Subject: Robot arm for college machine shops, 400 a year

We buy workshop equipment for the country's technical colleges. Next year's tender covers a floor-mounted, six-axis industrial robot arm that loads lathes and mills in teaching cells. We expect to take 400 arms a year. Each one is checked against the figures below at acceptance.

The arm must carry 15 kg, gripper included, with the centre of mass up to 100 mm beyond the tool flange and 50 mm off its axis. Reach is 1,000 mm from the base axis to the wrist centre. It must serve machines all round its base. We need 150 deg/s at the base, 280 deg/s at the wrist's tilt, and repeatability of ±0.1 mm.

The cells have four M16 floor anchors on a 250 mm square, and a 220 V supply of 3 kW. Our grippers have eight M4 screws on a 71 mm circle, a 52 mm spigot 4 mm long, and a 4 mm dowel midway between two of the screws. College hoists are small, so the arm may weigh 130 kg at most.

There is coolant splash and dust, so we ask for IP54. The cells are fenced to ISO 10218. The arm must not drop when power is cut. Trainees will drive it into the end of its base travel. When that happens it must be working again the same day, with a cheap spare. Cables must be replaceable with the arm bolted down.

Awards go to the lowest compliant price. We aim at 14,000 euros an arm, without its control cabinet.

The arms will be built by a machine builder with a good machining shop. It won't pay for steel dies at this volume, and two fitters assemble each arm with a bench press and a hoist.

**Design reasoning**

**What 15 kg asks of each axis**

The worst case for the shoulder (J2) is the arm stretched out level. With links of 405 and 445 mm, 105 mm from wrist centre to flange, and 100 mm more to the load, the lever is 1.055 m. The load gives 15 x 9.81 x 1.055 = 155 N m. The links beyond the shoulder, estimated at 34 kg with their centre 0.42 m out, add 140. J2 must hold 295 N m.

The same sum gives the elbow (J3) 96 + 31 = 127 N m. At J4 and J5 the load's lever is at most 0.21 m, so with the wrist's own weight each needs about 33 N m. J6 needs 15 x 9.81 x 0.05 = 7.4 N m. The base axis (J1) lifts nothing and only accelerates.

**Splitting the reach**

I set J2 150 mm ahead of the base axis. Placed on the axis, the same reach would lengthen the shoulder's lever by 150 mm and cost 22 N m more from the load alone. J4, J5 and J6 meet in one point, which keeps the controller's sums simple.

A spring balancer would relieve J2. The reducer I need for acceleration is rated at 412 N m and already holds 295, so the price target rules the balancer out.

**Backlash picks the reducers**

A planetary gearbox with 3 arcminutes of play moves the wrist 0.87 mm at 1,000 mm, against ±0.1 mm allowed. J1 to J3 therefore get cycloidal reducers and J4 to J6 strain wave units. All are bought with their main bearings, so the castings have only two thin 78 mm bearings of their own to seat.

- J1: a 1.5 kW motor of 4.8 N m, through 84/22 gears and 32.54:1, gives 4.8 x 124 x 0.8 = 476 N m. I rate it at 470, with a peak of 1,225.
- J2: the same motor through 121:1 gives 465 N m, so the reducer's 412 governs. The peak is 1,029.
- J3: 750 W through 121:1. The reducer's 167 N m governs.
- J4 and J5: the same 200 W motor twice, rated at 50 and 40 N m.
- J6: 100 W, rated at 17 N m.

Using two motor types twice each cuts the buying price and the colleges' spares. At J4, load and forearm tilt the bearing with about 100 N m, and the unit allows 258.

**An open waist**

Twelve motor cables and four earth leads form a 25 mm bundle that has to cross J1. A motor on the axis would block the way, so it stands 106 mm to one side on the turret. Its pinion drives a hollow centre gear, and a guard tube with a 40 mm bore carries the cables through gear and reducer. J2 has no such need. Its motor sits on the axis, opposite the arm, with no extra gears.

**Half a turn each way, and a stop that can be hit**

A fixed 18 mm pin at 136 mm radius and a 15 mm dog would meet 16.5 mm off centre. That is 7 degrees, so J1 would end at ±173 and leave a blind sector. I let the pin slide 20 mm each way in a greased pocket. The dog meets it at about 164 degrees and the pocket ends at 181.

A runaway drive pushes with 1,225 / 0.135 = 9.1 kN. The dog's finger is 12 mm of S355, 29 mm wide at its root and loaded 41 mm away, at the pin's top edge. It yields at 355 x (12 x 29² / 6) / 41 = 15 kN, so the drive alone can't bend it but a full-speed hit will. That hit brings an estimated 231 J. The spare is a laser-cut plate behind two screws.

**Getting two motors into the forearm**

A 60 mm motor on the J5 axis would reach at least 59 + 86 = 145 mm from the centreline and foul machine doors. Laid across the forearm 132 mm behind the wrist and joined by a belt, it stays under a cover that ends at 85 mm. The J6 motor lies behind it and drives through a belt, a cross shaft and mitre gears. The price of this is that bending J5 also turns J6 by 1/80 of the angle, which the controller must correct.

**Castings without dies**

Four hundred a year and no steel dies means sand castings for the links, with draft, cored rooms and machined pads. The pedestal stands still, so it is ductile iron. Turret, upper arm, elbow, forearm and wrist are A356. In iron they would weigh 2.6 times as much, which counts against both the hoist limit and J2.

At its narrowest the upper arm is 104 mm deep in the direction of bending. Counting only its two side walls, 37 mm high and 7 thick, J2's full peak gives about 44 MPa, and sand-cast A356 yields at about 80 even without heat treatment. Fatigue, with the windows and screw holes as notches, must still be worked out before release.

Nine M10 screws on a 60 mm circle hold the arm to J2. At 45 kN each they grip 9 x 45 x 0.15 x 0.03 = 1.8 kN m against the peak of 1,029 N m. Their heads would press 424 MPa into the casting, so a 3 mm hard steel plate lies under them. J3, J4 and J5 get such plates too.

At J1, J2 and J3 each reducer seat is cut in one set-up with a bore that runs right through. The motor side is then located from that bore. Round parts are turned, and plates, brackets and gaskets are laser cut.

**Sixteen leads through moving joints**

The cable is rated for 360 degrees of twist a metre. J1 twists 0.7 m by 180 degrees, or 260 a metre. J4 twists a 0.55 m coil by 170 degrees, or 310 a metre. J2 and J3 have open loops of 0.61 and 0.70 m in braided sleeves.

At the pedestal's rear, power and signals have connectors of different sizes, so they can't be swapped. Two lithium cells there keep the encoders' positions.

**Building and repairing**

1. The centre gear is screwed to the loose input sleeve and its bearing pressed on, so no press force goes through the reducer.
2. The reducer goes under the turret, and the turret on to the pedestal.
3. The J1 motor, the J2 drive and the upper arm follow.
4. The elbow is built on the bench with the wrist cables already through it.
5. The forearm goes on over those cables, then the wrist, its motors and their belts.
6. The harness is led back down to the pedestal. The connector panel is wired from behind, and the bottom plate goes on last.

**Check against the brief**

- Payload: met for static torque, which stays within the rating at every axis. Full-speed cycles with the load are to be tested.
- Reach: met. 150 + 405 + 445 = 1,000 mm to the wrist centre. A 440 mm forearm would spare J2 about 1 N m, but miss by 5 mm. Where J3 folds furthest down, the forearm points 22 degrees inward, so those 5 mm bring the wrist 5 x sin 22 = 2 mm nearer the connectors. From 69 degrees of forward lean on, the controller therefore ends that fold 1 degree sooner, which draws the wrist back 7 mm. At J3's other limits the longer forearm leads the wrist away from turret and pedestal.
- All round the base: met, ±180 degrees. With J1 beyond 135, J2 must end at 141 forward instead of 145, so that the elbow clears the connectors.
- Speed: designed for 165 and 310 deg/s, to be tested. J1's motor then turns at 3,420 rpm and J5's at 5,170, above their rated 3,000, so they are bought for up to 4,000 and 5,500.
- Repeatability: to be tested. The encoders sit on the motors only, so belts and reducers add their error. Even the 1 arcminute usual for a cycloidal reducer is 0.29 mm at 1,000 mm, so programs must approach each point from the same side.
- Supply: 220 V met; 3 kW to be tested. The motors add up to 4.25 kW, so the controller must keep them from drawing full power together.
- Anchors and gripper face: met in size. The foot has four 18 mm holes on a 250 mm square. The flange has eight M4 holes on a 71 mm circle, a 52 mm recess 5 mm deep, and a 4 mm dowel hole midway between two screws. With the arm upright and swinging toward a corner, load and links resist J2's peak at least 0.75 m out, so J2 is also pushed sideways with up to 1,029 / 0.75 = 1.4 kN, 0.49 m above the floor. One anchor then bears up to (1,029 + 1,372 x 0.49) / 0.354 = 4.8 kN. The colleges have yet to confirm that their anchors and floors hold this.
- Mass: met on an estimate of 105 kg against 130, to be weighed.
- IP54: to be tested. Shafts have lip seals and covers have gaskets.
- No drop: met. J2's brake holds 8 x 121 = 968 N m against 295, and J3's 387 against 127. Those of J4, J5 and J6 hold 156, 130 and 26 against 33, 33 and 7.4.
- Base stop: to be tested.
- ISO 10218: missed for want of fixed stops; the rest is to be assessed. Only J1 has a hard stop; J2 to J6 end at the controller's limits. A wrong zero could drive the arm past them on to someone teaching it inside the fence, so before release J2 and J3 must get fixed stops too. Still to be worked out are places for them that clear links and cable loops in every pose, and buffers and seats that bear a full-speed hit. They will add some weight and machining.
- Cable replacement with the arm bolted down: to be tested. The harness comes out through the pedestal's rear window, behind the connector panel.
- Price: not costed. Parts and labour must be priced against the 14,000 euros before the tender. Shared motors, sand castings and the missing balancer and output encoders serve it.

Two weak spots remain. The forearm folds a full 60 degrees down only with the upper arm between 11 back and 49 forward; elsewhere the controller narrows that range. With the arm leaning far back, the J3 loop's sleeve can rub on turret and pedestal, and must be watched for wear during run-in. It covers 220 V cables, so before release the controller must be set to end the backward lean short of any touch, at an angle to be found on the first arm; machines behind the base are still reached by turning J1. The model still has the full backward lean, and it lacks the fixed stops on J2 and J3.

design.py (build123d, millimetres) builds the pieces and their assembly, and ends with product, the parts list, where each made piece names the folder of its shop programs. Its other words: bodies: what moves as one, the first standing still; joins: how the copies of a body hold; joints: a tree, each at 0 in the pose drawn; stops: copies that meet at the end of a range; couples: gears, screws, belts and cables; cables: drawn only; order: each copy with the way it comes from, and how far; show: about six seconds of the product at work; stands: false if it is held, hung or bolted down; mounted: what a wall, door or bench holds; carries: the load of its use; yearly: how many are made in a year; spec: the ratings, loads, sizes and flows of such a product; drives: what moves each axis; tools: tool points with their payload. Part 1 of 5:

FILE: design.py
"""Six-axis industrial arm: 15 kg payload, 1000 mm reach."""

import math
from collections import namedtuple
from functools import cache

from build123d import *


# ---------------------------------------------------------------- faces, holes and bores
Holes = namedtuple("Holes", "on at m depth kind sink pitch")
Bore = namedtuple("Bore", "on d depth fit lead", defaults=(False, 0.8))
Mark = namedtuple("Mark", "on start end depth")
Slot = namedtuple("Slot", "on start end depth width")
PITCH = {3: 0.5, 4: 0.7, 5: 0.8, 6: 1, 8: 1.25, 10: 1.5}
CLEARANCE = {3: 3.4, 4: 4.5, 5: 5.5, 6: 6.6, 8: 9, 10: 11, 16: 18}
COUNTERBORE = {3: 6, 4: 7.5, 5: 9.5, 6: 11, 8: 14, 10: 17, 16: 30}
CAP_HEAD = {3: (5.5, 2.5), 4: (7, 3), 5: (8.5, 4), 6: (10, 5), 8: (13, 6), 10: (16, 8)}  # ISO 4762: head, key
RUN_OUT = 3  # pitches drilled beyond a blind thread


def top(z, x=0, y=0):
    return Plane((x, y, z), (1, 0, 0), (0, 0, 1))


def under(z, x=0, y=0):
    return Plane((x, y, z), (1, 0, 0), (0, 0, -1))


def front(x, y=0, z=0):
    return Plane((x, y, z), (0, 1, 0), (1, 0, 0))


def back(x, y=0, z=0):
    return Plane((x, y, z), (0, -1, 0), (-1, 0, 0))


def near(y, x=0, z=0):
    return Plane((x, y, z), (1, 0, 0), (0, -1, 0))


def far(y, x=0, z=0):
    return Plane((x, y, z), (1, 0, 0), (0, 1, 0))


def polar(r, degrees):
    return r * math.cos(math.radians(degrees)), r * math.sin(math.radians(degrees))


def circle_of(count, d, first=0):
    return [polar(d / 2, first + 360 * k / count) for k in range(count)]


def corners(u, v, u0=0, v0=0):
    return [(u0 + u, v0 + v), (u0 - u, v0 + v), (u0 - u, v0 - v), (u0 + u, v0 - v)]


def mirrored(half):
    """A closed outline from its half on +v."""
    return [*half, *[(p[0], -p[1], *p[2:]) for p in reversed(half) if p[1]]]


def oblong(u0, u1, v0, v1, r=0):
    return [(u1, v1, r), (u0, v1, r), (u0, v0, r), (u1, v0, r)]


def tapped(on, at, m, depth, pitch=None):
    return Holes(on, at, m, depth, "blind", 0, pitch or PITCH[m])


def tapped_through(on, at, m, depth):
    return Holes(on, at, m, depth, "through", 0, PITCH[m])


def cleared(on, at, m, depth, sink=0):
    return Holes(on, at, m, depth, "clear", sink, 0)


def drilled(on, at, d, depth):
    return Holes(on, at, d, depth, "plain", 0, 0)


def reamed(on, at, d, depth):
    return Holes(on, at, d, depth, "reamed", 0, 0)


def dowelled(on, at, dowel, sunk):
    """The blind holes of dowels that go in by sunk."""
    return reamed(on, at, dowel[0], sunk + DOWEL_ROOM)


def slotted(on, at, dowel, sunk):
    """The blind slot of a dowel that goes in by sunk; it points at the plane's origin."""
    r, angle = math.hypot(*at), math.degrees(math.atan2(at[1], at[0]))
    return Slot(on, polar(r - DOWEL_SLOT / 2, angle), polar(r + DOWEL_SLOT / 2, angle), sunk + DOWEL_ROOM, dowel[0])


def port(on, u=0, v=0):
    """The thread of a grease plug."""
    return tapped(on, [(u, v)], PLUG_M, PLUG_L + 3, PLUG_PITCH)


def grease_way(plug, depth):
    return drilled(plug.on, plug.at, GREASE_WAY, depth)


# ---------------------------------------------------------------- axes
J2_X, J2_Z = 150, 488
UPPER_ARM, FOREARM, NOSE = 405, 445, 105
ARM_LEAN, FOREARM_RISE = 21, 9
J3_X, J3_Z = J2_X - polar(UPPER_ARM, ARM_LEAN)[1], J2_Z + polar(UPPER_ARM, ARM_LEAN)[0]
ARM = near(0, J2_X, J2_Z).location * Rot(0, 0, 90 + ARM_LEAN)  # x toward the elbow, z outward
FORE = Pos(J3_X, 0, J3_Z) * Rot(0, -FOREARM_RISE, 0)  # x along J4, y along J3
WRIST = FORE * Pos(FOREARM, 0, 0)
PLAY, WAIST_PLAY = 0.04, 0.15  # off a pilot's diameter, and off the largest one
GRIP, SLIDE = 0.02, 0.015  # each bearing is of clearance C3, and is tight on one ring only: the interference there, and the play round a ring that stands
GASKET, GASKET_SHEET = 1.2, 1.5  # as squeezed, and as cut
PAD_BLEND = 2  # where a cast pad meets its wall
LARGE_DOWEL, SMALL_DOWEL, DOWEL_OVER, DOWEL_ROOM = (10, 30), (6, 20), 0.01, 1  # ISO 8734 m6 in holes reamed H7
DOG_DOWEL = (12, 40)  # likewise
WRIST_DOWEL, WRIST_DOWEL_PLAY = (5, 16), 0.02  # ISO 2338 h8: it slides into the H7 hole of a strain wave unit's output, so no press loads the crossed rollers
DOWEL_SLOT = 0.4  # a link is centred by its seat, so its dowel lies in a radial slot that is longer by this, and only clocks it
MARK_W = 3  # at an axis's zero a gauge blade of this thickness drops into a notch in each of its two links

# ---------------------------------------------------------------- bought drives
# Reducers and motors are a robot series: standard gear sets and motor pilots, with cases and shafts cut down to suit the links.
# Cycloidal reducers: z = 0 on the case's seat, the output looks along +z.
Cycloid = namedtuple("Cycloid", "ratio od flange pilot spigot core out_d out_z bore case_at case_m sink out_at out_m out_depth")
J1_UNIT = Cycloid(32.54, 225, 52, 182, 8, 160, 190, 61, 64.1, circle_of(8, 208), 8, 0, circle_of(9, 125), 10, 21)
J2_UNIT = Cycloid(121, 168, 28, 136, 18, 116, 128, 46, 37, circle_of(12, 154, 15), 6, 6.5, circle_of(9, 60), 10, 21)
J3_UNIT = Cycloid(121, 126, 22, 102, 15, 84, 102, 44, 32, circle_of(12, 113, 15), 5, 5.5, circle_of(9, 60), 8, 18)
J1_SPIGOT_D, J1_SPIGOT = 93, 5.5
# Each carrier has a dowel: its place, and how far it goes into the link.
J1_DOWEL_AT, J2_DOWEL_AT, J3_DOWEL_AT, J1_DOWEL_SUNK, J2_DOWEL_SUNK, J3_DOWEL_SUNK = (-66, 0), (0, 50), (0, 44), 12, 15, 10
J4_DOWEL_AT, J5_DOWEL_AT, WRIST_DOWEL_SUNK = (32, 0), (0, 22.5), 7  # and so have the outputs of J4 and J5
J1_GREASE_AT, J2_RELIEF = (0, 74), (165, 7)  # the way through the J1 carrier; diameter and length of the step at the J2 case's seat
SLEEVE_D, SLEEVE_BORE, SLEEVE_FLANGE_D, SLEEVE_FLANGE = 64, 54, 90, 10  # the J1 unit's input
O_RING_CORD, O_RING_W, O_RING_DEPTH, O_RING_IN = 2, 2.8, 1.5, 5  # the groove, and how far it lies inside its bore
# Input gears: sleeve, stem and teeth diameters, the sleeve's length, length over all, end screw.
Input = namedtuple("Input", "d stem teeth sleeve length m")
J2_INPUT = Input(35, 20, 24, 55, 93, 6)
J3_INPUT = Input(30, 16, 20, 37, 66, 5)
# Servo motors: z = 0 on the flange, the shaft looks along +z. stator, brake, encoder: where each ends.
Motor = namedtuple("Motor", "size flange pilot spigot at m shaft reach collar key stator brake encoder")
BIG_MOTOR = Motor(130, 14, 110, 5, circle_of(4, 145, 45), 8, 22, 55, 8, 6, 85, 135, 165)
ELBOW_MOTOR = Motor(80, 8, 70, 3, circle_of(4, 90, 45), 5, 19, 35, 4, 6, 66, 96, 116)
WRIST_MOTOR = Motor(60, 8, 50, 3, circle_of(4, 70, 45), 4, 14, 20, 4, 0, 44, 70, 86)
FLANGE_MOTOR = Motor(40, 7, 30, 2.5, circle_of(4, 46, 45), 3, 8, 20, 4, 0, 46, 72, 86)
MOTOR_CAP_D, MOTOR_DRUM_D, MOTOR_RIB, MOTOR_BOX = 88, 128, (29, 41), oblong(50, 76, 14, 42, 2)  # the large motors; a rib's two sides
MOTOR_FLUTES, MOTOR_FLUTE_PITCH, MOTOR_LUGS, MOTOR_SOCKET_AT = 10, 6, circle_of(4, 100, 45), corners(9, 9)  # flutes on each side, and degrees between them
SOCKET = 6  # how far a small motor's sockets stand out
# Strain wave units: z = 0 on the seat, the output looks along +z; the input shaft ends at z = -tail.
Wave = namedtuple("Wave", "ratio od low high body body_z cover cover_z out_d out_z case_at case_m out_at out_m out_depth shaft tail bore")
COLLAR_AT = [polar(55, 55 + 90 * k + step) for k in range(4) for step in (-15, 0, 15)]
J4_UNIT = Wave(80, 118, 0, 7, 90, 16, 90, 17, 76, 21, COLLAR_AT, 4, circle_of(8, 56, 22.5), 5, 12, 38, 32, 29)  # the large-bearing type: 258 N m of tilt
J5_UNIT = Wave(100, 90, -5, 0, 72, 26, 44, 6, 54, 30, circle_of(6, 80), 4, circle_of(8, 27), 5, 11, 14, 20, 0)
J6_UNIT = Wave(80, 92, 0, 13, 76, 14, 60, 12, 70, 20, circle_of(12, 84, 15), 3, circle_of(16, 63), 3, 7, 8, 63, 0)
J6_BOSS_D, J6_BOSS = 32, 43  # holds the input shaft's bearings
# In the wrist's drives a key carries each hub's torque, and a set screw opposite holds it along the shaft.
FLAT = 0.5  # depth of a set screw's flat
Key = namedtuple("Key", "side sunk rise")  # DIN 6885: depth of the shaft's keyway, and of the hub's
KEYS, KEY_L, MITRE_KEY = {8: Key(2, 1.2, 1), 14: Key(5, 3, 2.3), 38: Key(3, 1.8, 1.4)}, 10, 20  # by shaft; the last: from a mitre gear's apex
# Belts, HTD 3M x 9: teeth of the motor's pulley, of the driven pulley and of the belt, and the centre distance.
Belt = namedtuple("Belt", "driver driven teeth centres")
J4_BELT, J5_BELT, J6_BELT = Belt(40, 60, 115, 97), Belt(40, 40, 128, 132), Belt(30, 30, 153, 184.5)
BELT_PITCH, BELT_W, BELT_LAND, BELT_BACK, BELT_TOOTH = 3, 9, 0.38, 0.8, 1.15
PULLEY_W, PULLEY_RIM, PULLEY_GAP = 12.5, 1, 7.5  # the gap lies between a motor's flange and its pulley
MITRE_MODULE, MITRE_TEETH, MITRE_FACE, MITRE_BACK, MITRE_HUB_D, MITRE_SCREW, MITRE_BORE = 1.5, 20, 6, 28, 24, 23.5, 8
# Bearings and lip seals: bore, outside, width.
GEAR_BEARING, CHEEK_BEARING, SHAFT_BEARING = (60, 78, 10), (60, 78, 10), (10, 22, 6)
J1_SEAL, J2_SEAL, J3_SEAL, CROSS_SEAL = (50, 72, 8), (35, 52, 7), (30, 47, 7), (12, 19, 5)
PLUG_M, PLUG_PITCH, PLUG_L, PLUG_COLLAR, PLUG_RING, GREASE_WAY = 10, 1, 8, (14, 3), 1, 5
SCREW_SEALS = {6: (6.7, 11, 1), 5: (5.7, 10, 1)}  # bonded seals under the gears' end screws

# ---------------------------------------------------------------- harness
# Rubber-lined clips, DIN 3016: band width, wall, tab, and from the screw to the loop.
CLIP_W, CLIP_T, CLIP_TAB, CLIP_REACH, CLIP_M = 15, 2.5, 2, 8, 6
TRUNK_D, BRANCH_D, WRIST_D = 24, 17, 12  # they close on bundles that pack no smaller than 25, 18 and 13.4
POST_FLATS, POST_STUD, POST_THREAD, TRUNK_POST, ELBOW_POST = 10, 10, 10, 60, 30  # hexagon posts that carry two of them
TIE_W, TIE_T, TIE_HEAD = 4.8, 1.3, (8, 7.9, 5.6)  # cable ties; the head's length, width and height
# Each lead's diameter, the link in which it ends, and its lane in the trunk, in the turret's or the arm's branch, in the wrist's, and on the bridge.
Lead = namedtuple("Lead", "d link trunk branch wrist bridge", defaults=(None, None))
LEADS = {
    "J1 power": Lead(9, "turret", (4.3, -6.7), (-0.6, -4.5)), "J1 encoder": Lead(5, "turret", (9.7, -2.3), (6.1, -2.5)),
    "J2 power": Lead(9, "turret", (4, 6.9), (-0.7, 4.5)), "J2 encoder": Lead(5, "turret", (9.6, 2.7), (6, 2.5)),
    "J3 power": Lead(6.5, "elbow", (-3.6, 8.5), (-0.9, 5.6)), "J3 encoder": Lead(5, "elbow", (2, -0.1), (6.7, -1.5)),
    "J4 power": Lead(6, "elbow", (-2.9, 2.3), (5, 3.8)), "J4 encoder": Lead(5, "elbow", (-2.1, -9.7), (3.1, -6.1)),
    "J5 power": Lead(6, "forearm", (-8.8, 3.7), (-6, 2), (-3.6, 0), -9.2), "J5 encoder": Lead(5, "forearm", (-6.6, -7.5), (-5.8, -3.5), (0, 4.1), -3.7),
    "J6 power": Lead(6, "forearm", (-9.2, -2.3), (-0.9, -1.1), (3.6, 0), 6.8), "J6 encoder": Lead(5, "forearm", (-3.8, -3.4), (-1.9, -6.5), (0, -4.1), 1.3),
    "Turret earth": Lead(2.4, "turret", (6.2, 1.2), (2.8, 0)), "Arm earth": Lead(2.4, "upper arm", (0, 11.3), (3.1, 7.5)),
    "Elbow earth": Lead(2.4, "elbow", (-8.2, 7.8), (-5.3, 6.1)), "Forearm earth": Lead(2.4, "forearm", (-0.1, -3.2), (3.1, -2.4), (3.6, 4.2), 11),
}
SPREAD, LOOP_SLEEVE_D, COIL_SLEEVE_D, CUFF_D = 1.4, 21, 15, 25  # how far the lanes part in a rubber insert; braided sleeves; the slit hose under the tie bracket's ties

# ---------------------------------------------------------------- pedestal
FOOT_BACK, FOOT_FRONT, FOOT_HALF, FOOT_H, FOOT_RELIEF = -157, 144, 145, 22, 5
FOOT_X, ANCHOR_PITCH = -16, 250  # the anchors' middle, and their square
FOOT_OUTLINE = mirrored([(141, 0), (141, 104, 3), (FOOT_FRONT + 2, 110, 3), (FOOT_FRONT + 2, 132, 3), (133, FOOT_HALF, 3), (74, FOOT_HALF, 6),
                         (60, 133, 6), (-66, 133, 6), (-80, FOOT_HALF, 6), (-146, FOOT_HALF, 3), (FOOT_BACK, 134, 3), (FOOT_BACK, 86, 6), (-145, 74, 6), (-145, 0)])
FOOT_PADS = [oblong(58, 170, 44, 170, 10), oblong(58, 170, -170, -44, 10), oblong(-180, -68, 78, 170, 10), oblong(-180, -68, -170, -78, 10)]
PEDESTAL_H, PEDESTAL_WALL, DECK, COLUMN_EDGE, COLUMN_BLEND, CORBEL_BLEND = 245, 8, 17, 11, 7, 5
COLUMN_FRONT, COLUMN_HALF, COLUMN_FACE = (137, 123), (124, 111), (66, 57)  # at the foot, at the top
COLUMN_BACK, PANEL_X, PANEL_LOW, PANEL_HIGH, PANEL_HALF = -120, -134, 78, 232, 95
# Facets that clear the rear anchors: z, where they leave the side, and half width at the rear; outside and inside.
FACETS, INNER_FACETS = [(FOOT_H, -58, 76), (66, -66, 76), (80, -80, 97), (100, -105, 110)], [(FOOT_H, -40, 66), (70, -48, 66), (PEDESTAL_H, -82, 62)]
STOP_BOX, STOP_R, STOP_TRAVEL = oblong(116, 157, -46, 46, 7), 136, 20
CORBEL = [(170, 126, 10), (198, 133, 24), (215, 143, 37), (228, 157, STOP_BOX[0][1])]  # z, front, half width
ZERO_BLOCK, ZERO_BLOCK_TOP, ZERO_BLEND = oblong(-97, -58, -109.5, -84, 5), 257, 3
PANEL_WINDOW = oblong(-78, 78, 90, 204, 10)
HATCH_D, HATCH_SEAT_D, HATCH_Z, HATCH_T = 180, 208, 8, 2
ANCHOR_HOLES = cleared(top(FOOT_H), corners(ANCHOR_PITCH / 2, ANCHOR_PITCH / 2, FOOT_X), 16, FOOT_H, 2)
CARRIER_HOLES = cleared(under(PEDESTAL_H - DECK - 2), J1_UNIT.out_at, J1_UNIT.out_m, DECK + 2, 2)
HATCH_HOLES = tapped(under(HATCH_Z), circle_of(8, 194, 22.5), 4, 8.5)
STOP_HOLES = tapped(top(PEDESTAL_H), corners(14, 39, STOP_R), 5, 13)
ZERO_HOLES = tapped(top(ZERO_BLOCK_TOP), [(-85, -102), (-73, -102)], 4, 8)
PANEL_HOLES = tapped(back(PANEL_X), [*corners(85, 59, 0, 147), (0, 84), (0, 209)], 4, 10)
PEDESTAL_BORES = [Bore(top(PEDESTAL_H), J1_SPIGOT_D, 6, True), Bore(top(PEDESTAL_H - 6), 46, DECK - 4)]
PEDESTAL_EARTH = tapped(CARRIER_HOLES.on, [(-79, 0)], 4, 7)
PEDESTAL_DOWEL = slotted(top(PEDESTAL_H), J1_DOWEL_AT, LARGE_DOWEL, J1_DOWEL_SUNK)
J1_INLET_D, J1_INLET_SINK = 12, 6  # the plug lies clear of the column's rounded edge
J1_INLET = port(far(COLUMN_HALF[1] - J1_INLET_SINK, J1_GREASE_AT[0], 235))  # grease goes in under the reducer
PEDESTAL_WAYS = [drilled(J1_INLET.on.offset(J1_INLET_SINK), J1_INLET.at, J1_INLET_D, J1_INLET_SINK), grease_way(J1_INLET, 36), drilled(top(PEDESTAL_H), [J1_GREASE_AT], GREASE_WAY, 10)]
J1_MARK_ANGLE = 225
PEDESTAL_MARK = Mark(top(ZERO_BLOCK_TOP), polar(116, J1_MARK_ANGLE), polar(140, J1_MARK_ANGLE), 2)
STOP_PIN_D, STOP_PIN_TOP, STOP_PLATE, STOP_PLAY = 18, 267, 6, 0.2
STOP_PIN_RING = (17.2, 5, 1)  # a groove: its diameter, how far under the top, its width
SHOE_W, SHOE_L, SHOE_H = 24, 42, 8  # the pin's foot slides in grease, and ends against the iron as the pin meets the end of its slot
STOP_SHOE = oblong(-SHOE_W / 2, SHOE_W / 2, -SHOE_L / 2, SHOE_L / 2, SHOE_W / 2)
STOP_POCKET = oblong(STOP_R - SHOE_W / 2 - STOP_PLAY, STOP_R + SHOE_W / 2 + STOP_PLAY, -STOP_TRAVEL - SHOE_L / 2, STOP_TRAVEL + SHOE_L / 2, SHOE_W / 2 + STOP_PLAY)

# ---------------------------------------------------------------- connector panel
PANEL_OUTLINE, PANEL_T = oblong(-92, 92, 79, 214, 6), 6
# Heavy-duty connectors of two sizes, so that neither hood fits the other's housing: place, length beyond size 10 B, and the hood's height.
Connector = namedtuple("Connector", "at longer hood")
SIGNALS, POWER = Connector((58, 138), 0, 69), Connector((-58, 138), 20, 47)  # sizes 10 B and 16 B
CONNECTOR_CUT, CONNECTOR_HOLES, CONNECTOR_FOOT = (35, 60), (32, 83), 93  # size 10 B
HOUSING_FLANGE, INSERT_TAIL, LEVER_PIVOT, HOOD_PEG = 4, 14, (19, 11), (40, 11)
HOUSING_H, HOOD_END, CONNECTOR_W, CONNECTOR_L = 32, 47, 43, 70
HOOD_ENTRY = 25  # for the gland of the cabinet's cable
LEVER = [(38, 13, 2), (44, 13, 2), (43, 27, 7), (39, 32), (39, 44, 3), (25, 44, 3), (25, 31), (15, 20, 10), (14, 5, 4), (24, 5, 4), (25, 16, 6), (36, 22, 4)]
THUMB_TAB = oblong(-17, 17, 42, 56, 2), 31, 34  # its outline, and its two faces
BOARD_SIZE, BOARD_T, BOARD_Z, BOARD_AT, STANDOFF = (72, 68), 1.6, 128, corners(31, 29), 8
HEADER_AT, TRUNK_AT, BATTERY_AT, HEADER_H = [(u, v) for v in (19, 8) for u in (-20, 0, 20)], (0, -25), [(-5, 29), (5, 29)], 9
HOLDER_PLACE, HOLDER_SIZE, HOLDER_AT, CELL_PITCH = (8, 183), (58, 40, 11.5), [(-14, 0), (14, 0)], 22
HOLDER_FLOOR, CELL, STUD = 1.5, (14.3, 50.3), 6
EARTH_AT, TRUNK_POST_AT = (66, 197), (48, 195)
BLOCK_PLACE, BLOCK_SIZE, BLOCK_FOOT, BLOCK_AT = (-46, 191), (26, 22, 18), (44, 4), [(-18, 0), (18, 0)]  # the earth block; length and height of its flanges
BLOCK_POINTS, BLOCK_ENTRY = [(4.2 * (k - 2.5), v) for v in (-6, 6) for k in range(6)], (2.6, 6)  # a push-in point for each conductor
TAG_T, TAG_L, LOCK_WASHER = 0.8, 18, (4.3, 8, 0.5)

# ---------------------------------------------------------------- turret
TURRET_Z = PEDESTAL_H + J1_UNIT.out_z
DISC_R, DISC_TOP, STEP_R, STEP_TOP, PAD_TOP = 127, 361, 97, 380, 385
DISC_EDGE, STEP_EDGE, UPRIGHT_EDGE = 14, 7, 3
DISC_BLEND, STEP_BLEND, TIER_BLEND, BOSS_BLEND, STOP_PAD_BLEND = 16, 9, 5, 5, 12
CENTRE_PAD = oblong(-58, 50, -52, 46, 8)
UPRIGHT_NEAR, UPRIGHT_FAR, GUSSET_FAR, J2_SEAT, J2_BOSS_D = -37, 20, 78, 57, 171
UPRIGHT_FRONT, UPRIGHT_BACK, UPRIGHT_TOP, UPRIGHT_TOE, UPRIGHT_KNEE = 238, 62, 575, 143, 447
UPRIGHT = [(UPRIGHT_BACK, TURRET_Z), (UPRIGHT_TOE, TURRET_Z), (UPRIGHT_FRONT, UPRIGHT_KNEE, 8), (UPRIGHT_FRONT, 534, 20), (222, 556, 40),
           (199, UPRIGHT_TOP, 20), (101, UPRIGHT_TOP, 20), (78, 556, 40), (UPRIGHT_BACK, 534, 20)]
SIDE_PAD_X, SIDE_PAD_W, SIDE_PAD_Y, SIDE_PAD_TOP, SIDE_FLAT = 41, 28, -128, 337, -123
REAR_PAD, REAR_PAD_LOW, DOG_FACE = oblong(-139, -92, -56, 56, 2), 344, -129
TOP_BLOCK, TOP_BLOCK_Z, GREASE_BOSS = oblong(133, 184, -50, -30, 1), (578, 596), oblong(-49, -20, J2_Z - 11, J2_Z + 11, 4)
STOP_PAD, STOP_PAD_Y = oblong(J2_X - 15, J2_X + 15, 368, 398, 4), -62
EYE_AT, EYE_SEAT, EYE_L, EYE_TURN = (137, -8), 578, 17, 135
EYE_M, EYE_COLLAR, EYE_RING, EYE_WIRE = 10, 25, 35, 10
BRACKET_X, BRACKET_W, BRACKET_Z, BRACKET_POSTS = -40, 32, 403, [(-47, -16), (-47, 16)]
GEAR_MODULE, GEAR_TEETH, PINION_TEETH, GEAR_Z, GEAR_W = 2, 84, 22, 344, 18
J1_MOTOR_ANGLE, J1_MOTOR_Z, J2_MOTOR_Y = 85, 400, 5
J1_MOTOR_AT = polar(GEAR_MODULE * (GEAR_TEETH + PINION_TEETH) / 2, J1_MOTOR_ANGLE)
CHAMBER_D, CHAMBER_TOP, GEAR_FLOAT = 178, 365, 0.5  # the reducer sets the centre gear's height, so its bearing floats in the turret
J2_MOTOR_POCKET = oblong(-68, 68, -68, 68, 12)
J1_BORES = [Bore(under(TURRET_Z), J1_UNIT.pilot, J1_UNIT.spigot + 2, True), Bore(under(TURRET_Z + J1_UNIT.spigot + 2), CHAMBER_D, CHAMBER_TOP - TURRET_Z - J1_UNIT.spigot - 2, lead=0),
            Bore(under(CHAMBER_TOP), GEAR_BEARING[1] + SLIDE, GEAR_BEARING[2] + GEAR_FLOAT, True)]
TUBE_RECESS = Bore(top(PAD_TOP), 72.5, 2, lead=0)
TUBE_SEAT = Bore(top(PAD_TOP - TUBE_RECESS.depth), 68, PAD_TOP - TUBE_RECESS.depth - CHAMBER_TOP - J1_BORES[2].depth, True, 0.5)  # the datum of the J1 motor's pilot
PINION_BORES = [Bore(top(J1_MOTOR_Z, *J1_MOTOR_AT), BIG_MOTOR.pilot, 6, True), Bore(top(J1_MOTOR_Z - 6, *J1_MOTOR_AT), J1_SEAL[1], 12, True),
                Bore(top(J1_MOTOR_Z - 18, *J1_MOTOR_AT), 58, 50, lead=0)]
J2_BORES = [Bore(near(-J2_SEAT, J2_X, J2_Z), J2_UNIT.pilot, 24, True), Bore(near(24 - J2_SEAT, J2_X, J2_Z), 44, 21, True, 0)]  # the second is the datum of the motor's pilot
J2_MOTOR_BORES = [Bore(far(J2_MOTOR_Y, J2_X, J2_Z), BIG_MOTOR.pilot, 6, True), Bore(far(J2_MOTOR_Y - 6, J2_X, J2_Z), J2_SEAL[1], 11, True)]
J1_CASE_HOLES = tapped(under(TURRET_Z), J1_UNIT.case_at, J1_UNIT.case_m, 19)
J1_MOTOR_HOLES = tapped(top(J1_MOTOR_Z, *J1_MOTOR_AT), BIG_MOTOR.at, BIG_MOTOR.m, 18)
J2_CASE_HOLES = tapped(J2_BORES[0].on, J2_UNIT.case_at, J2_UNIT.case_m, 16)
J2_MOTOR_HOLES = tapped(J2_MOTOR_BORES[0].on, BIG_MOTOR.at, BIG_MOTOR.m, 18)
BRACKET_HOLES = tapped(top(BRACKET_Z), BRACKET_POSTS, 6, 12)
EYE_HOLE = tapped(top(EYE_SEAT), [EYE_AT], EYE_M, EYE_L + 2)
DOG_HOLES = tapped(back(DOG_FACE), [(-36, 324), (36, 324)], 8, 20)
DOG_DOWEL_SUNK = 28  # their outer ends are open, so they go in with retaining compound
DOG_DOWELS = dowelled(DOG_HOLES.on, [(-21, 322), (21, 322)], DOG_DOWEL, DOG_DOWEL_SUNK)
DOG_DOWEL_HOLE = 12.2  # in the dog: the dowels are its shear pins, and any spare dog goes over them
J2_PORT = port(front(UPRIGHT_FRONT), -38, J2_Z)
# Grease comes out at the top of the pinion's room, just under its seal, so it covers both gears and reaches the lip
OUTLET_Z, OUTLET_BOSS_D, OUTLET_BOSS = 378.5, 22, 68
J1_OUTLET = port(far(J1_MOTOR_AT[1] + OUTLET_BOSS, J1_MOTOR_AT[0], OUTLET_Z))
TURRET_PORTS, TURRET_WAYS = [J2_PORT, J1_OUTLET], [grease_way(J2_PORT, 25), grease_way(J1_OUTLET, 42)]
TURRET_MARKS = [Mark(under(TURRET_Z), polar(118, -J1_MARK_ANGLE), polar(130, -J1_MARK_ANGLE), 2), Mark(J2_BORES[0].on, (-83, 0), (-89, 0), 4)]  # J1, J2
TURRET_CLIP_HOLE = tapped(back(UPRIGHT_BACK), [(-11, 480)], CLIP_M, 10)
TURRET_EARTH = tapped(TURRET_CLIP_HOLE.on, [(26, 505)], 4, 7)
SPARE_TOP_HOLES = [tapped(top(DISC_TOP), [(-131, y) for y in (-46, 0, 46)], 8, 8), tapped(top(DISC_TOP), [(-131, y) for y in (-31, 31)], 6, 9),
                   tapped(top(PAD_TOP), [(18, -45), (30, -45)], 5, 8), tapped(top(TOP_BLOCK_Z[1]), [(151, -42), (167, -42)], 4, 6)]
SPARE_SIDE_HOLES = [tapped(near(SIDE_PAD_Y), [(-SIDE_PAD_X, 320), (SIDE_PAD_X, 320)], 8, 14), tapped(near(STOP_PAD_Y), [(J2_X, 383)], 10, 18),
                    tapped(near(TOP_BLOCK[2][1]), [(159, 587)], 8, 11)]
# The dog's finger is the stop's buffer. At full reach and speed, links, payload, gears and rotor bring 231 J, and a run-away drive goes on pushing with 9.1 kN.
# The finger yields at 15 kN and folds at 23 to 30 kN, which the J1 reducer bears; it stops the turret within 17 mm, would ride over the pin at 33, and is then renewed
DOG_T, DOG_OUTLINE = 12, [(-47, 337, 4), (-47, 313, 4), (-14.5, 307, 6), (-7.5, 259, 0.5), (7.5, 259, 0.5), (14.5, 307, 6), (47, 313, 4), (47, 337, 4)]
BRACKET_T, BRACKET_FLAT, BRACKET_LEG, BRACKET_FALL, BRACKET_BEND_R = 2, (-34, 28), 92, 22, 3
TIE_NOTCHES, TIE_NOTCH = (24, 62), (10, 2.5)  # along the leg; width and depth
TUBE_FLANGE_D, TUBE_HEAD, TUBE_STEP = 72, 6, (56, 1)  # a shallow step in its top
TUBE_D, TUBE_BORE, TUBE_Z, TUBE_TOP, TUBE_PRESS = J1_SEAL[0], 40, 240, 386, 0.08  # the guard tube hangs from the turret, and turns with it
STAR_SEAT_D, STAR_T, STAR_SQUEEZE = 44, 12, 1.6  # the rubber cable star that closes the tube, on a shoulder
PINION_Z, PINION_W, PINION_NECK_D, PINION_JOURNAL = GEAR_Z - 1, 20, 38, 14
WASHER_D, WASHER_T, WASHER_RING, WASHER_GROOVE = 38, 4, (30, 1.5), (2, 1.15)  # an O-ring in the pinion's end washer shuts its keyway
GEAR_HOLES = cleared(top(GEAR_W), circle_of(6, 79), 5, GEAR_W, 5.5)

# ---------------------------------------------------------------- upper arm
# x along it; half width and height of the side wall's top, of the rim, and height of the inner face.
ARM_ROWS = [(0, 82, 136, 67, 152, 87), (30, 79, 140, 63, 158, 88), (60, 73, 147, 55, 167, 95), (90, 66, 154, 47, 175, 106), (120, 61, 159, 42, 180, 116),
            (160, 56, 164, 38, 184, 126), (200, 53, 167, 36, 187, 131), (240, 52, 169, 36, 189, 132), (280, 53, 171, 36, 191, 132),
            (320, 57, 171, 39, 191, 132), (360, 63, 169, 45, 189, 132), (UPPER_ARM, 67, 166, 49, 186, 132)]
ARM_PARTING, ARM_WALL, ARM_RIM, CHANNEL = 133, 6, 7, 16
SIDE_EDGE, RIM_EDGE, CHANNEL_EDGE, STEP_EDGES, FLOOR_BLEND = 6, 4, 2, (4, 3), 3  # radii on the outer face
SHOULDER_FLOOR, ELBOW_FLOOR, SHOULDER_RECESS_R, ELBOW_RECESS_R = 134, 172, 68, 60
SHOULDER_HUB_D, SHOULDER_HUB_Z, ELBOW_HUB_D, ELBOW_HUB_Z = 142, 86, 133, 126
J3_SEAT, J3_MOUTH = 100, 124
J2_OUTPUT, J3_OUTPUT = J2_SEAT + J2_UNIT.out_z, J3_SEAT + J3_UNIT.out_z
CAP_D, CAP_T, CAP_BOSS_D, CAP_BOSS, CAP_PRESS = 80, 4, 44, 2, 0.08  # a cap over each hub's screws
CAP_JACK = tapped_through(top(CAP_T + CAP_BOSS), [(0, 0)], 5, CAP_T + CAP_BOSS)  # a long screw in place of its set screw lifts the cap
ARM_WINDOWS = [oblong(112, 172, -22, 22, 16), oblong(255, 315, -22, 22, 16)]  # they carry the core
ARM_ROOM = (84, 330)
ARM_CLIPS_AT, ARM_BOSS_Z = [(195, 14), (265, 39)], 122
ARM_BOSSES = [oblong(x - 9, x + longer, y - 9.5, y + 9.5, 6) for (x, y), longer in zip(ARM_CLIPS_AT, (52, 33))]
ARM_CLIP_HOLES = tapped(under(ARM_BOSS_Z), [(x, -y) for x, y in ARM_CLIPS_AT], CLIP_M, 10)
ARM_EARTH = tapped(ARM_CLIP_HOLES.on, [(239, -ARM_CLIPS_AT[0][1])], 4, 7)
ARM_LUG = [(UPPER_ARM + u, v, r) for v, u, r in mirrored([(-76, 12, 3), (-69, 12, 5), (-59, 21, 0), (-56, 21, 0)])]
ARM_LUG_TOP, ZERO_PIN_AT, ZERO_PIN_D, ZERO_SEAT_D = 139, (UPPER_ARM, -69), 5, 9
ZERO_PIN_HOLE = reamed(top(ARM_LUG_TOP - 1), [ZERO_PIN_AT], ZERO_PIN_D, ARM_LUG_TOP - ELBOW_HUB_Z + 1)
ARM_MARK = Mark(under(ARM_ROWS[0][5]), (0, -75), (0, -85), 2)
HUB_BORES = [Bore(under(SHOULDER_HUB_Z), J2_UNIT.out_d, J2_OUTPUT - SHOULDER_HUB_Z, True), Bore(under(ELBOW_HUB_Z, UPPER_ARM), J3_UNIT.out_d, J3_OUTPUT - ELBOW_HUB_Z, True)]
CAP_BORES = [Bore(top(SHOULDER_FLOOR), CAP_D, CAP_T, True, 0), Bore(top(ELBOW_FLOOR, UPPER_ARM), CAP_D, CAP_T, True, 0)]
HUB_WASHER_D, HUB_WASHER_T, SHOULDER_WEB, ELBOW_WEB = 77, 3, 13.5, 12  # a hard plate spreads the nine heads' load on the casting
WASHER_BORES = [Bore(seat.on.offset(-CAP_T), HUB_WASHER_D + 1, seat.on.origin.Z - CAP_T - floor, lead=0)
                for seat, floor in zip(CAP_BORES, (J2_OUTPUT + SHOULDER_WEB, J3_OUTPUT + ELBOW_WEB))]
SHOULDER_HOLES = cleared(top(J2_OUTPUT + SHOULDER_WEB), J2_UNIT.out_at, J2_UNIT.out_m, SHOULDER_WEB)
ELBOW_HOLES = cleared(top(J3_OUTPUT + ELBOW_WEB, UPPER_ARM), J3_UNIT.out_at, J3_UNIT.out_m, ELBOW_WEB)
HUB_DOWELS = [slotted(under(J2_OUTPUT), (J2_DOWEL_AT[0], -J2_DOWEL_AT[1]), LARGE_DOWEL, J2_DOWEL_SUNK),
              slotted(under(J3_OUTPUT, UPPER_ARM), (J3_DOWEL_AT[0], -J3_DOWEL_AT[1]), SMALL_DOWEL, J3_DOWEL_SUNK)]
HUB_PLUG_HOLES, PLUG_SEAT = [port(top(SHOULDER_FLOOR), -50), port(top(ELBOW_FLOOR, UPPER_ARM), -48)], 15
RIM_HOLES = [tapped(top(z), [(x, -y), (x, y)], 4, 7) for x, y, z in ((110, 40, 179), (209, 32.5, 188), (305, 34, 192))]

# ---------------------------------------------------------------- elbow
MOUTH_R, J3_BARREL_R, J4_BARREL_R, ELBOW_WALL, ELBOW_BLEND, RIB_BLEND = 68.5, 63, 61, 6, 12, 4
J4_SEAT, ELBOW_BACK, ELBOW_BACK_R, ELBOW_SIDE, J3_MOTOR_Y = 97, -82, 50, 56, -67
ELBOW_FLANGE = mirrored([(94.5, 0), (93.5, 56, 22), (-65.5, 56, 22), (-66.5, 0)])
J3_MOTOR_PAD, J3_MOTOR_RELIEF = oblong(-41, 41, -41, 41, 22), 2
J3_MOTOR_WINDOW, BELT_WINDOW = oblong(-55, 44, -44, 44, 12), oblong(64, 84, -36, 36, 8)
J3_GRIP_D = 94  # room for a gripper beside the motor
J3_MOTOR_WAY = 2.5  # cored all round the motor's flange, down to its seat
ZERO_SLOT, ZERO_SLOT_DEPTH = oblong(65.8, 80, -ZERO_PIN_D / 2, ZERO_PIN_D / 2, ZERO_PIN_D / 2), 12
ELBOW_RIB, ELBOW_PAD, ELBOW_PAD_TOP = mirrored([(74, 0), (73.8, 8, 3), (67, 8.5, 5), (54, 16)]), oblong(38, 66, -12, 12, 4), 65
J3_BORES = [Bore(near(-J3_MOUTH), J3_UNIT.od + 1, J3_MOUTH - J3_SEAT), Bore(near(-J3_SEAT), J3_UNIT.pilot, 17, True), Bore(near(17 - J3_SEAT), 38, 3, True, 0)]  # the last is the datum of the motor's pilot
J3_MOTOR_BORES = [Bore(far(J3_MOTOR_Y), ELBOW_MOTOR.pilot, 4, True), Bore(far(J3_MOTOR_Y - 4), J3_SEAL[1], 9, True, 1)]
J4_BORE = Bore(front(J4_SEAT), J4_UNIT.cover, 13, True)
J3_CASE_HOLES = tapped(near(-J3_SEAT), J3_UNIT.case_at, J3_UNIT.case_m, 15)
J3_MOTOR_HOLES = tapped(far(J3_MOTOR_Y), ELBOW_MOTOR.at, ELBOW_MOTOR.m, 9.5)
J3_PORT = port(back(-65.5), 82)
J3_WAY = grease_way(J3_PORT, 17)
J4_CASE_HOLES = tapped(front(J4_SEAT), J4_UNIT.case_at, J4_UNIT.case_m, 10)
SIDE_COVER_HOLES = tapped(far(ELBOW_SIDE), [(u, v) for u in (-42, 14, 70) for v in (-50, 50)], 4, 11)
REAR_COVER_HOLES = tapped(back(ELBOW_BACK), circle_of(4, 86, 45), 4, 9)
ELBOW_POST_HOLE = tapped(back(ELBOW_BACK), [(-43, 0)], CLIP_M, 8.5)
J4_BRACKET_HOLES = tapped_through(far(ELBOW_SIDE), [(50, -20), (50, 20)], 4, 9)
ELBOW_EARTH = tapped(far(J3_MOTOR_Y - J3_MOTOR_RELIEF), [(-47, 17)], 4, 7)
# A bridge carries the wrist's cables over the J3 motor: half width and corner radius inside its arch, its wall, its half width and the height of its cheeks
BRIDGE_IN, BRIDGE_R, BRIDGE_WALL, BRIDGE_HALF, BRIDGE_CHEEK = 43.5, 13.5, 2, 14.5, 4.5
BRIDGE_REAR, BRIDGE_NOSE, BRIDGE_TIE_Z = 28, 18, 23  # where its two legs end, and the tie on the front one
BRIDGE_SEAT, BRIDGE_ARM_X, INSERT = ELBOW_SIDE - 9, (48, 58), (4, 4)  # its arm is screwed to the inside of the elbow's far wall; a heat-set insert M3
BRIDGE_ARM = [(BRIDGE_HALF - BRIDGE_WALL, 31), (BRIDGE_HALF - BRIDGE_WALL, 37), (27, 37, 6), (BRIDGE_SEAT, 16), (BRIDGE_SEAT, -4), (36, -4, 4), (22, 31, 3)]
BRIDGE_HOLES = cleared(far(ELBOW_SIDE), [(53, -1), (53, -11)], 3, ELBOW_SIDE - BRIDGE_SEAT, 3.5)
ELBOW_BOSS_ON = Plane((40, -47, -41), (1, 0, 0), (0, -0.75, -0.66))
REAR_OPENING_D, REAR_COVER_D, COVER_SHEET = 72, 98, 2
GROMMET_HOLE, GROMMET_D, GROMMET_LIP = 40, 47, 3
SIDE_COVER_BOX, SIDE_COVER_H, SIDE_COVER_WALL, SIDE_COVER_FLANGE = oblong(-63, 90, -44, 44, 24), 80, 4, 5
J4_MOTOR_X, J4_BRACKET_T, J4_BRACKET_HALF, J4_BRACKET_FOOT, J4_BRACKET_TOP = 58, 3, 32, 42, 130
COLLAR_D, COLLAR_L, COLLAR_RELIEF = 125, 16, 0.5  # its skirt stays clear of the elbow, so that the screws clamp the reducer's flange alone
COLLAR_HOLES = cleared(top(COLLAR_L), COLLAR_AT, 4, COLLAR_L, 4.5)
COLLAR_MARK = Mark(top(COLLAR_L), (0, -50), (0, -65), 2)
CABLE_SLEEVE_D, CABLE_SLEEVE_BORE, CABLE_SLEEVE_FLANGE_D, CABLE_SLEEVE_FLANGE, CABLE_SLEEVE_END = 27, 22, 46, 2, 64

# ---------------------------------------------------------------- forearm
CHEEK_IN, CHEEK_FLOOR, CHEEK_OUT, CHEEK_R, FORK_ROOT = 52, 59, 72, 55, 354
# x along it, half width, half height of the flat side, half height
NECK_ROWS = [(114, 45.5, 17, 48.5), (130, 47, 17, 48.5), (155, 52, 17.5, 48.5), (181, 62, 18, 49.5), (205, CHEEK_OUT, 19, 51)]
CHEEK_ROWS = [NECK_ROWS[-1], (223, CHEEK_OUT, 31.5, 52.5), (241, CHEEK_OUT, 44, 54.5), (259, CHEEK_OUT, 53, 56.5), (277, CHEEK_OUT, CHEEK_R, 57.5)]
FOREARM_ROOM = [(130, 39, 40, 35), (155, 42, 40, 35), (181, 51, 40, 37), (205, 57, 42, 39), (219, CHEEK_IN, 42, 27), (237, CHEEK_IN, 44.5, 19),
                (259, CHEEK_IN, 48.5, 9), (FORK_ROOT - 6, CHEEK_IN, 50, 8)]  # leaves walls of 6
CHEEK_BEVEL, CHEEK_BOSS_D = [(CHEEK_IN, 47), (CHEEK_IN + 7, 60)], 111  # on the fork's inner edges, up to a round boss on the wrist's axis
COVER_TIP, COVER_SHOULDER, COVER_RIM = (205, 19), 257, 9.5
COVER_EDGE, COVER_H, COVER_SLOPE, COVER_CROWN, COVER_WALL, COVER_SEAT = 3, 12, 28, 20, 4, 4
COVER_AT = mirrored([(FOREARM + polar(50, 52)[0], polar(50, 52)[1]), (374, 50), (273, 50), (210, 0)])
J5_MOTOR_X, J6_MOTOR_X, MOTOR_PLATE_T, SLOT = FOREARM - J5_BELT.centres, FOREARM - J6_BELT.centres, 4, 4
MOTOR_WINDOW = mirrored([(347, 32.5, 4), (280, 32.5, 2), (280, 23, 2), (237, 23, 4)])
J5_PLATE, J5_PLATE_AT = oblong(-31, 31, -44, 44, 4), corners(18, 38)
J6_PLATE, J6_PLATE_AT = mirrored([(22.5, 36, 3), (-8, 36, 3), (-22.5, 24, 3)]), corners(7, 29.5, 5)
FORK_OPENING_D, FORK_COVER = 68, oblong(-42, 42, -42, 42, 8)
NECK_BORES = [Bore(back(NECK_ROWS[0][0]), J4_UNIT.out_d, J4_SEAT + J4_UNIT.out_z - NECK_ROWS[0][0], True, 0.5), Bore(back(J4_SEAT + J4_UNIT.out_z), 40, 10)]
NECK_SPOT_D, WRIST_WASHER_T = 68, 2  # at J4 and J5 too, a hard plate lies under the screws' heads
NECK_HOLES = cleared(NECK_BORES[1].on, J4_UNIT.out_at, J4_UNIT.out_m, 10)
NECK_DOWEL = slotted(NECK_HOLES.on, (-J4_DOWEL_AT[0], J4_DOWEL_AT[1]), WRIST_DOWEL, WRIST_DOWEL_SUNK)
J5_BORE = Bore(far(CHEEK_FLOOR, FOREARM), J5_UNIT.body, CHEEK_FLOOR - CHEEK_IN, True)
CHEEK_BOSS, CHEEK_BOSS_X = 64, FOREARM - 48  # the near recess is shallower round the bearing, which fills its seat
CHEEK_BORE = Bore(near(-CHEEK_BOSS, FOREARM), CHEEK_BEARING[1] - GRIP, CHEEK_BEARING[2], True, 0.5)
CHEEK_SHOULDER = Bore(CHEEK_BORE.on.offset(-CHEEK_BORE.depth), 74, CHEEK_BOSS - CHEEK_BORE.depth - CHEEK_IN, lead=0)
WRIST_CLIP_HOLE = tapped_through(near(-CHEEK_FLOOR), [(226, 0)], CLIP_M, CHEEK_FLOOR - CHEEK_IN)
DRIVER_HOLE = drilled(far(CHEEK_FLOOR), WRIST_CLIP_HOLE.at, 12, CHEEK_FLOOR - CHEEK_IN + 1)  # opposite the clip's screw
FOREARM_EARTH = tapped_through(DRIVER_HOLE.on, [(267, 33)], 4, CHEEK_FLOOR - CHEEK_IN + 2)

NECK_MARK, CHEEK_MARK = Mark(NECK_BORES[0].on, (0, -45), (0, -51), 3), Mark(under(-CHEEK_ROWS[-1][3], FOREARM), (0, 2 - CHEEK_IN), (0, -CHEEK_IN - 5), 4)  # J4, J5
J5_CASE_HOLES = tapped_through(J5_BORE.on, J5_UNIT.case_at, J5_UNIT.case_m, CHEEK_FLOOR - CHEEK_IN)
J5_PLATE_HOLES = tapped_through(far(CHEEK_FLOOR, J5_MOTOR_X), J5_PLATE_AT, 4, CHEEK_FLOOR - CHEEK_IN)
J6_PLATE_HOLES = tapped_through(near(-CHEEK_FLOOR, J6_MOTOR_X), J6_PLATE_AT, 4, CHEEK_FLOOR - CHEEK_IN)
COVER_HOLES = [tapped(side, COVER_AT, 5, 9) for side in (near(-CHEEK_OUT), far(CHEEK_OUT))]
COVER_SCREW_HOLES = cleared(top(COVER_H), COVER_AT, 5, COVER_H, COVER_H - COVER_SEAT)
FORK_COVER_HOLES = tapped_through(front(FORK_ROOT), corners(34, 34), 4, 6)

# ---------------------------------------------------------------- wrist
WRIST_HALF, WRIST_BARREL_R, WRIST_SKIRT_R, WRIST_NECK_R, WRIST_RING_R, WRIST_RING_X, J6_SEAT = 50, 34, 42, 33, 50, 62, 74
WRIST_CHEEK_D = 65
WRIST_BLEND, WRIST_BOSS_D, WRIST_BOSS_Y, WRIST_BOSS_TOP = 5, 12, 37, 44.5
J5_OUTPUT, WRIST_WEB = CHEEK_FLOOR - J5_UNIT.out_z, 5
TRUNNION_PILOT, TRUNNION_IN, TRUNNION_OUT, TRUNNION_LIP_D, TRUNNION_BORE = 38, 30, 64, 66, 19
TRUNNION_SLIDE, TRUNNION_FLOAT, TRUNNION_FACE = 0.02, 0.5, 66  # the reducer places the wrist, so the trunnion floats in its bearing
SEAL_RIB_D, SEAL_RIB, SEAL_SET = 16, 2, 1  # the shoulder behind the cross shaft's seal, and the seal's distance from the bearing
CROSS_FLOAT = 0.2  # the mitre gear's thrust holds the inner bearing on its shoulder, and the outer one floats
TRUNNION_AT = circle_of(4, 49, 45)
TRUNNION_SCREW_HOLES = cleared(top(TRUNNION_FACE), TRUNNION_AT, 4, TRUNNION_FACE - WRIST_HALF, 6.5)
WRIST_BORES = [Bore(far(WRIST_HALF), J5_UNIT.body + 2, 18), Bore(far(WRIST_HALF - 18), J5_UNIT.out_d, WRIST_HALF - 18 - J5_OUTPUT, True, 0.5)]
TRUNNION_SEAT = Bore(near(-WRIST_HALF), TRUNNION_PILOT, WRIST_HALF + J5_OUTPUT - WRIST_WEB, True)
J6_BORES = [Bore(front(J6_SEAT), J6_UNIT.cover, 13, True), Bore(front(J6_SEAT - 13), 40, J6_SEAT - 13, lead=0)]
WEB_HOLES = cleared(far(J5_OUTPUT), J5_UNIT.out_at, J5_UNIT.out_m, WRIST_WEB)
WEB_DOWEL = slotted(WEB_HOLES.on, (J5_DOWEL_AT[0], -J5_DOWEL_AT[1]), WRIST_DOWEL, WRIST_DOWEL_SUNK)
WEB_DATUM = Bore(far(J5_OUTPUT), 12, WRIST_WEB, True, 0)  # ties the seats on its two sides to one axis
WRIST_PORTS = [port(back(0.5 - WRIST_BARREL_R)), port(under(-32), 44)]  # grease goes in behind the mitre gears, and comes out before them
WRIST_WAYS = [grease_way(plug, 17) for plug in WRIST_PORTS]
WRIST_MARK = Mark(WRIST_BORES[0].on, (0, 40.5), (0, 45), 3)
TRUNNION_HOLES = tapped(near(-WRIST_HALF), TRUNNION_AT, 4, 12)
J6_CASE_HOLES = tapped_through(front(J6_SEAT), J6_UNIT.case_at, J6_UNIT.case_m, J6_SEAT - WRIST_RING_X)
CROSS_END_D, CROSS_COLLAR_D, CROSS_NOSE, CIRCLIP_GROOVE = 8, CROSS_SEAL[0], 12, (9.6, 1.1)
PULLEY_Y = CHEEK_FLOOR + PULLEY_GAP
FLANGE_D, FLANGE_T, FLANGE_SOCKET, FLANGE_RECESS_D, FLANGE_RECESS = 80, 13, 2, 52, 5
FLANGE_HOLES = cleared(top(FLANGE_T), J6_UNIT.out_at, J6_UNIT.out_m, FLANGE_T, 4)
TOOL_CIRCLE = 71
TOOL_HOLES = tapped(top(FLANGE_T), circle_of(8, TOOL_CIRCLE, 11.25), 4, 6)
TOOL_DOWEL = reamed(top(FLANGE_T), [polar(TOOL_CIRCLE / 2, 33.75)], 4, 6)  # ISO 2338, 4 m6
FLANGE_MARK = Mark(under(0), (-40, 0), (-43, 0), 5)
POINTER_T, POINTER_W, POINTER_H, POINTER_R, POINTER_HALF = 1, 10, 8, 46, 15


# ================================================================ features
def rounded(points):
    """For each corner (u, v), (u, v, radius) or (u, v, -chamfer), the points that take its place."""
    tips = [Vector(p[0], p[1]) for p in points]
    runs = []
    for k, tip in enumerate(tips):
        size = points[k][2] if len(points[k]) > 2 else 0
        a, b = (tips[k - 1] - tip).normalized(), (tips[(k + 1) % len(tips)] - tip).normalized()
        half = math.acos(max(-1, min(1, a.dot(b)))) / 2
        if size > 0:
            leg, middle = size / math.tan(half), (a + b).normalized() * (size / math.sin(half) - size)
            runs.append((tip + a * leg, tip + middle, tip + b * leg))
        elif size:
            runs += [(tip - a * size,), (tip - b * size,)]
        elif half < math.pi / 2 - 1e-6:
            runs.append((tip,))
    return runs


def outline(points):
    runs, edges = rounded(points), []
    for run, following in zip(runs, runs[1:] + runs[:1]):
        if len(run) == 3:
            edges.append(Edge.make_three_point_arc(*run))
        if (following[0] - run[-1]).length > 1e-6:
            edges.append(Edge.make_line(run[-1], following[0]))
    face = Face(Wire(edges))
    return face if face.normal_at().Z > 0 else -face


def grown(box, by):
    """An oblong, larger all round."""
    return oblong(box[1][0] - by, box[0][0] + by, box[2][1] - by, box[0][1] + by, max(box[0][2] + by, 0))


def slab(points, z0, z1, on=Plane.XY, mode=Mode.ADD, draft=0):
    """Extrudes an outline from z0 to z1, narrowing by the draft."""
    face = points if isinstance(points, Face) else outline(points)
    return extrude(on.offset(z0) * (face if z1 > z0 else -face), abs(z1 - z0), taper=draft, mode=mode)


def spun(profile, on=Plane.XY, mode=Mode.ADD):
    """Revolves corners (r, z) or (r, z, radius) about the plane's normal."""
    return revolve(on.location * Plane.XZ.location * outline(profile), Axis(on.origin, on.z_dir), mode=mode)


def rod(d, z0, z1, on=Plane.XY, mode=Mode.ADD):
    return spun([(0, z0), (d / 2, z0), (d / 2, z1), (0, z1)], on, mode)


def ring(inside, outside, z0, z1, on=Plane.XY, mode=Mode.ADD):
    return spun([(inside / 2, z0), (outside / 2, z0), (outside / 2, z1), (inside / 2, z1)], on, mode)


def pin(profile):
    return Solid.revolve(Plane.XZ * outline(profile), 360, Axis.Z)


def spots(holes, lift=0):
    """Where the heads of a pattern's screws bear."""
    return [holes.on.location * Pos(u, v, lift - holes.sink) for u, v in holes.at]


def drill(*patterns, above=0):
    for holes in patterns:
        r = (CLEARANCE[holes.m] if holes.kind == "clear" else holes.m) / 2
        side = [(r, above), (r, -holes.depth)]
        if holes.sink:
            side[:1] = [(COUNTERBORE[holes.m] / 2, above), (COUNTERBORE[holes.m] / 2, -holes.sink), (r, -holes.sink)]
        end = holes.depth
        if holes.kind == "blind":
            core, end = (holes.m - holes.pitch) / 2, end + RUN_OUT * holes.pitch
            side += [(core, -holes.depth), (core, -end)]
            end += core * math.tan(math.radians(20))
        tool = pin([(0, above), *side, (0, -end)])
        add([place * tool for place in spots(holes, holes.sink)], mode=Mode.SUBTRACT)


def bore(*bores, above=0):
    for seat in bores:
        r = seat.d / 2
        mouth = [(r, above)] if above else [(r + seat.lead, 0), (r, -seat.lead)][not seat.lead:]
        spun([(0, above), *mouth, (r, -seat.depth), (0, -seat.depth)], seat.on, Mode.SUBTRACT)


def cut_slot(*slots):
    for cut in slots:
        start, end, r = Vector(cut.start), Vector(cut.end), cut.width / 2
        along = Plane(cut.on.from_local_coords(start), cut.on.from_local_coords(end) - cut.on.from_local_coords(start), cut.on.z_dir)
        slab(oblong(-r, (end - start).length + r, -r, r, r), -cut.depth, 1, along, Mode.SUBTRACT)


def notch(*marks):
    cut_slot(*[Slot(*mark, MARK_W) for mark in marks])


def trim(a, b, c):
    """Cuts away what lies beyond the plane through three points, seen from the upright axis."""
    normal = (Vector(b) - Vector(a)).cross(Vector(c) - Vector(a))
    outward = normal if normal.dot(Vector(a[0], a[1], 0)) > 0 else -normal
    split(bisect_by=Plane(a, z_dir=outward), keep=Keep.BOTTOM)


# ================================================================ pedestal
def column(wall=0):
    """The tapered eight-sided column, or the room inside it."""
    low, high = FOOT_H, PEDESTAL_H
    (x0, x1), (y0, y1), (f0, f1) = [[v - wall for v in COLUMN_FRONT], [v - wall for v in COLUMN_HALF], [v - 0.4 * wall for v in COLUMN_FACE]]
    rear, panel = COLUMN_BACK + wall, PANEL_X + 1.75 * wall
    with BuildPart() as part:
        slab([(x0, low), (x1, high), (-100 + wall, high), (panel, PANEL_HIGH - wall), (panel, PANEL_LOW), (rear, PANEL_LOW - 16), (rear - 1, low)], -y0, y0, Plane.XZ)
        for side in (1, -1):
            trim((0, side * y0, low), (50, side * y0, low), (0, side * y1, high))
            trim((x0, side * f0, low), (x0 - y0 + f0 + 6, side * y0, low), (x1, side * f1, high))
            trim(*[(PANEL_X + 1.4 * wall + step, side * (PANEL_HALF + step), z) for step, z in ((0, low), (10, low), (0, high))])
        fillet([e for e in part.edges() if abs(e.tangent_at().Z) > 0.9 and e.center().X > 0], 16 - wall)
        if not wall:
            fillet([e for e in part.edges().group_by(Axis.Z)[-1] if e.center().X > -90], COLUMN_EDGE)
        for side in (1, -1):
            facets = [[(x, side * 126, z), (-140, side * y, z), (-140, side * 126, z)] for z, x, y in (INNER_FACETS if wall else FACETS)]
            loft([Face(Wire.make_polygon(corner)) for corner in facets], ruled=True, mode=Mode.SUBTRACT)
    return part.part


@cache
def pedestal_skin():
    with BuildPart() as part:
        add(column())
        slab(oblong(-200, 200, -200, 200), FOOT_H, FOOT_RELIEF)
        fillet(part.faces().filter_by(Plane.XY).filter_by_position(Axis.Z, FOOT_H - 1, FOOT_H + 1)[0].inner_wires()[0].edges(), COLUMN_BLEND)
        with BuildPart(mode=Mode.INTERSECT):  # the blend runs out at the foot's edge
            slab(FOOT_OUTLINE, FOOT_H, FOOT_RELIEF, draft=1)
            slab(FOOT_OUTLINE, FOOT_H, PEDESTAL_H)
        for pad in FOOT_PADS:
            slab(outline(FOOT_OUTLINE).intersect(outline(pad))[0], FOOT_RELIEF + 4, 0, draft=4)
        with BuildPart():
            slab(STOP_BOX, CORBEL[-1][0], PEDESTAL_H)
            loft([top(z) * outline(oblong(100, x, -half, half, STOP_BOX[0][2])) for z, x, half in CORBEL])
        fillet(part.edges(Select.NEW), CORBEL_BLEND)
        slab(ZERO_BLOCK, PANEL_HIGH + 2, ZERO_BLOCK_TOP, draft=2)
        fillet(part.edges(Select.NEW), ZERO_BLEND)
    return part.part


@cache
def pedestal_room():
    with BuildPart() as part:
        add(column(PEDESTAL_WALL))
        slab(oblong(-200, 200, -200, 200), PEDESTAL_H - DECK - 2, PEDESTAL_H, mode=Mode.SUBTRACT)
        rod(HATCH_D, -10, FOOT_H + 1)
        slab(PANEL_WINDOW, -20, 10, back(PANEL_X))
    return part.part
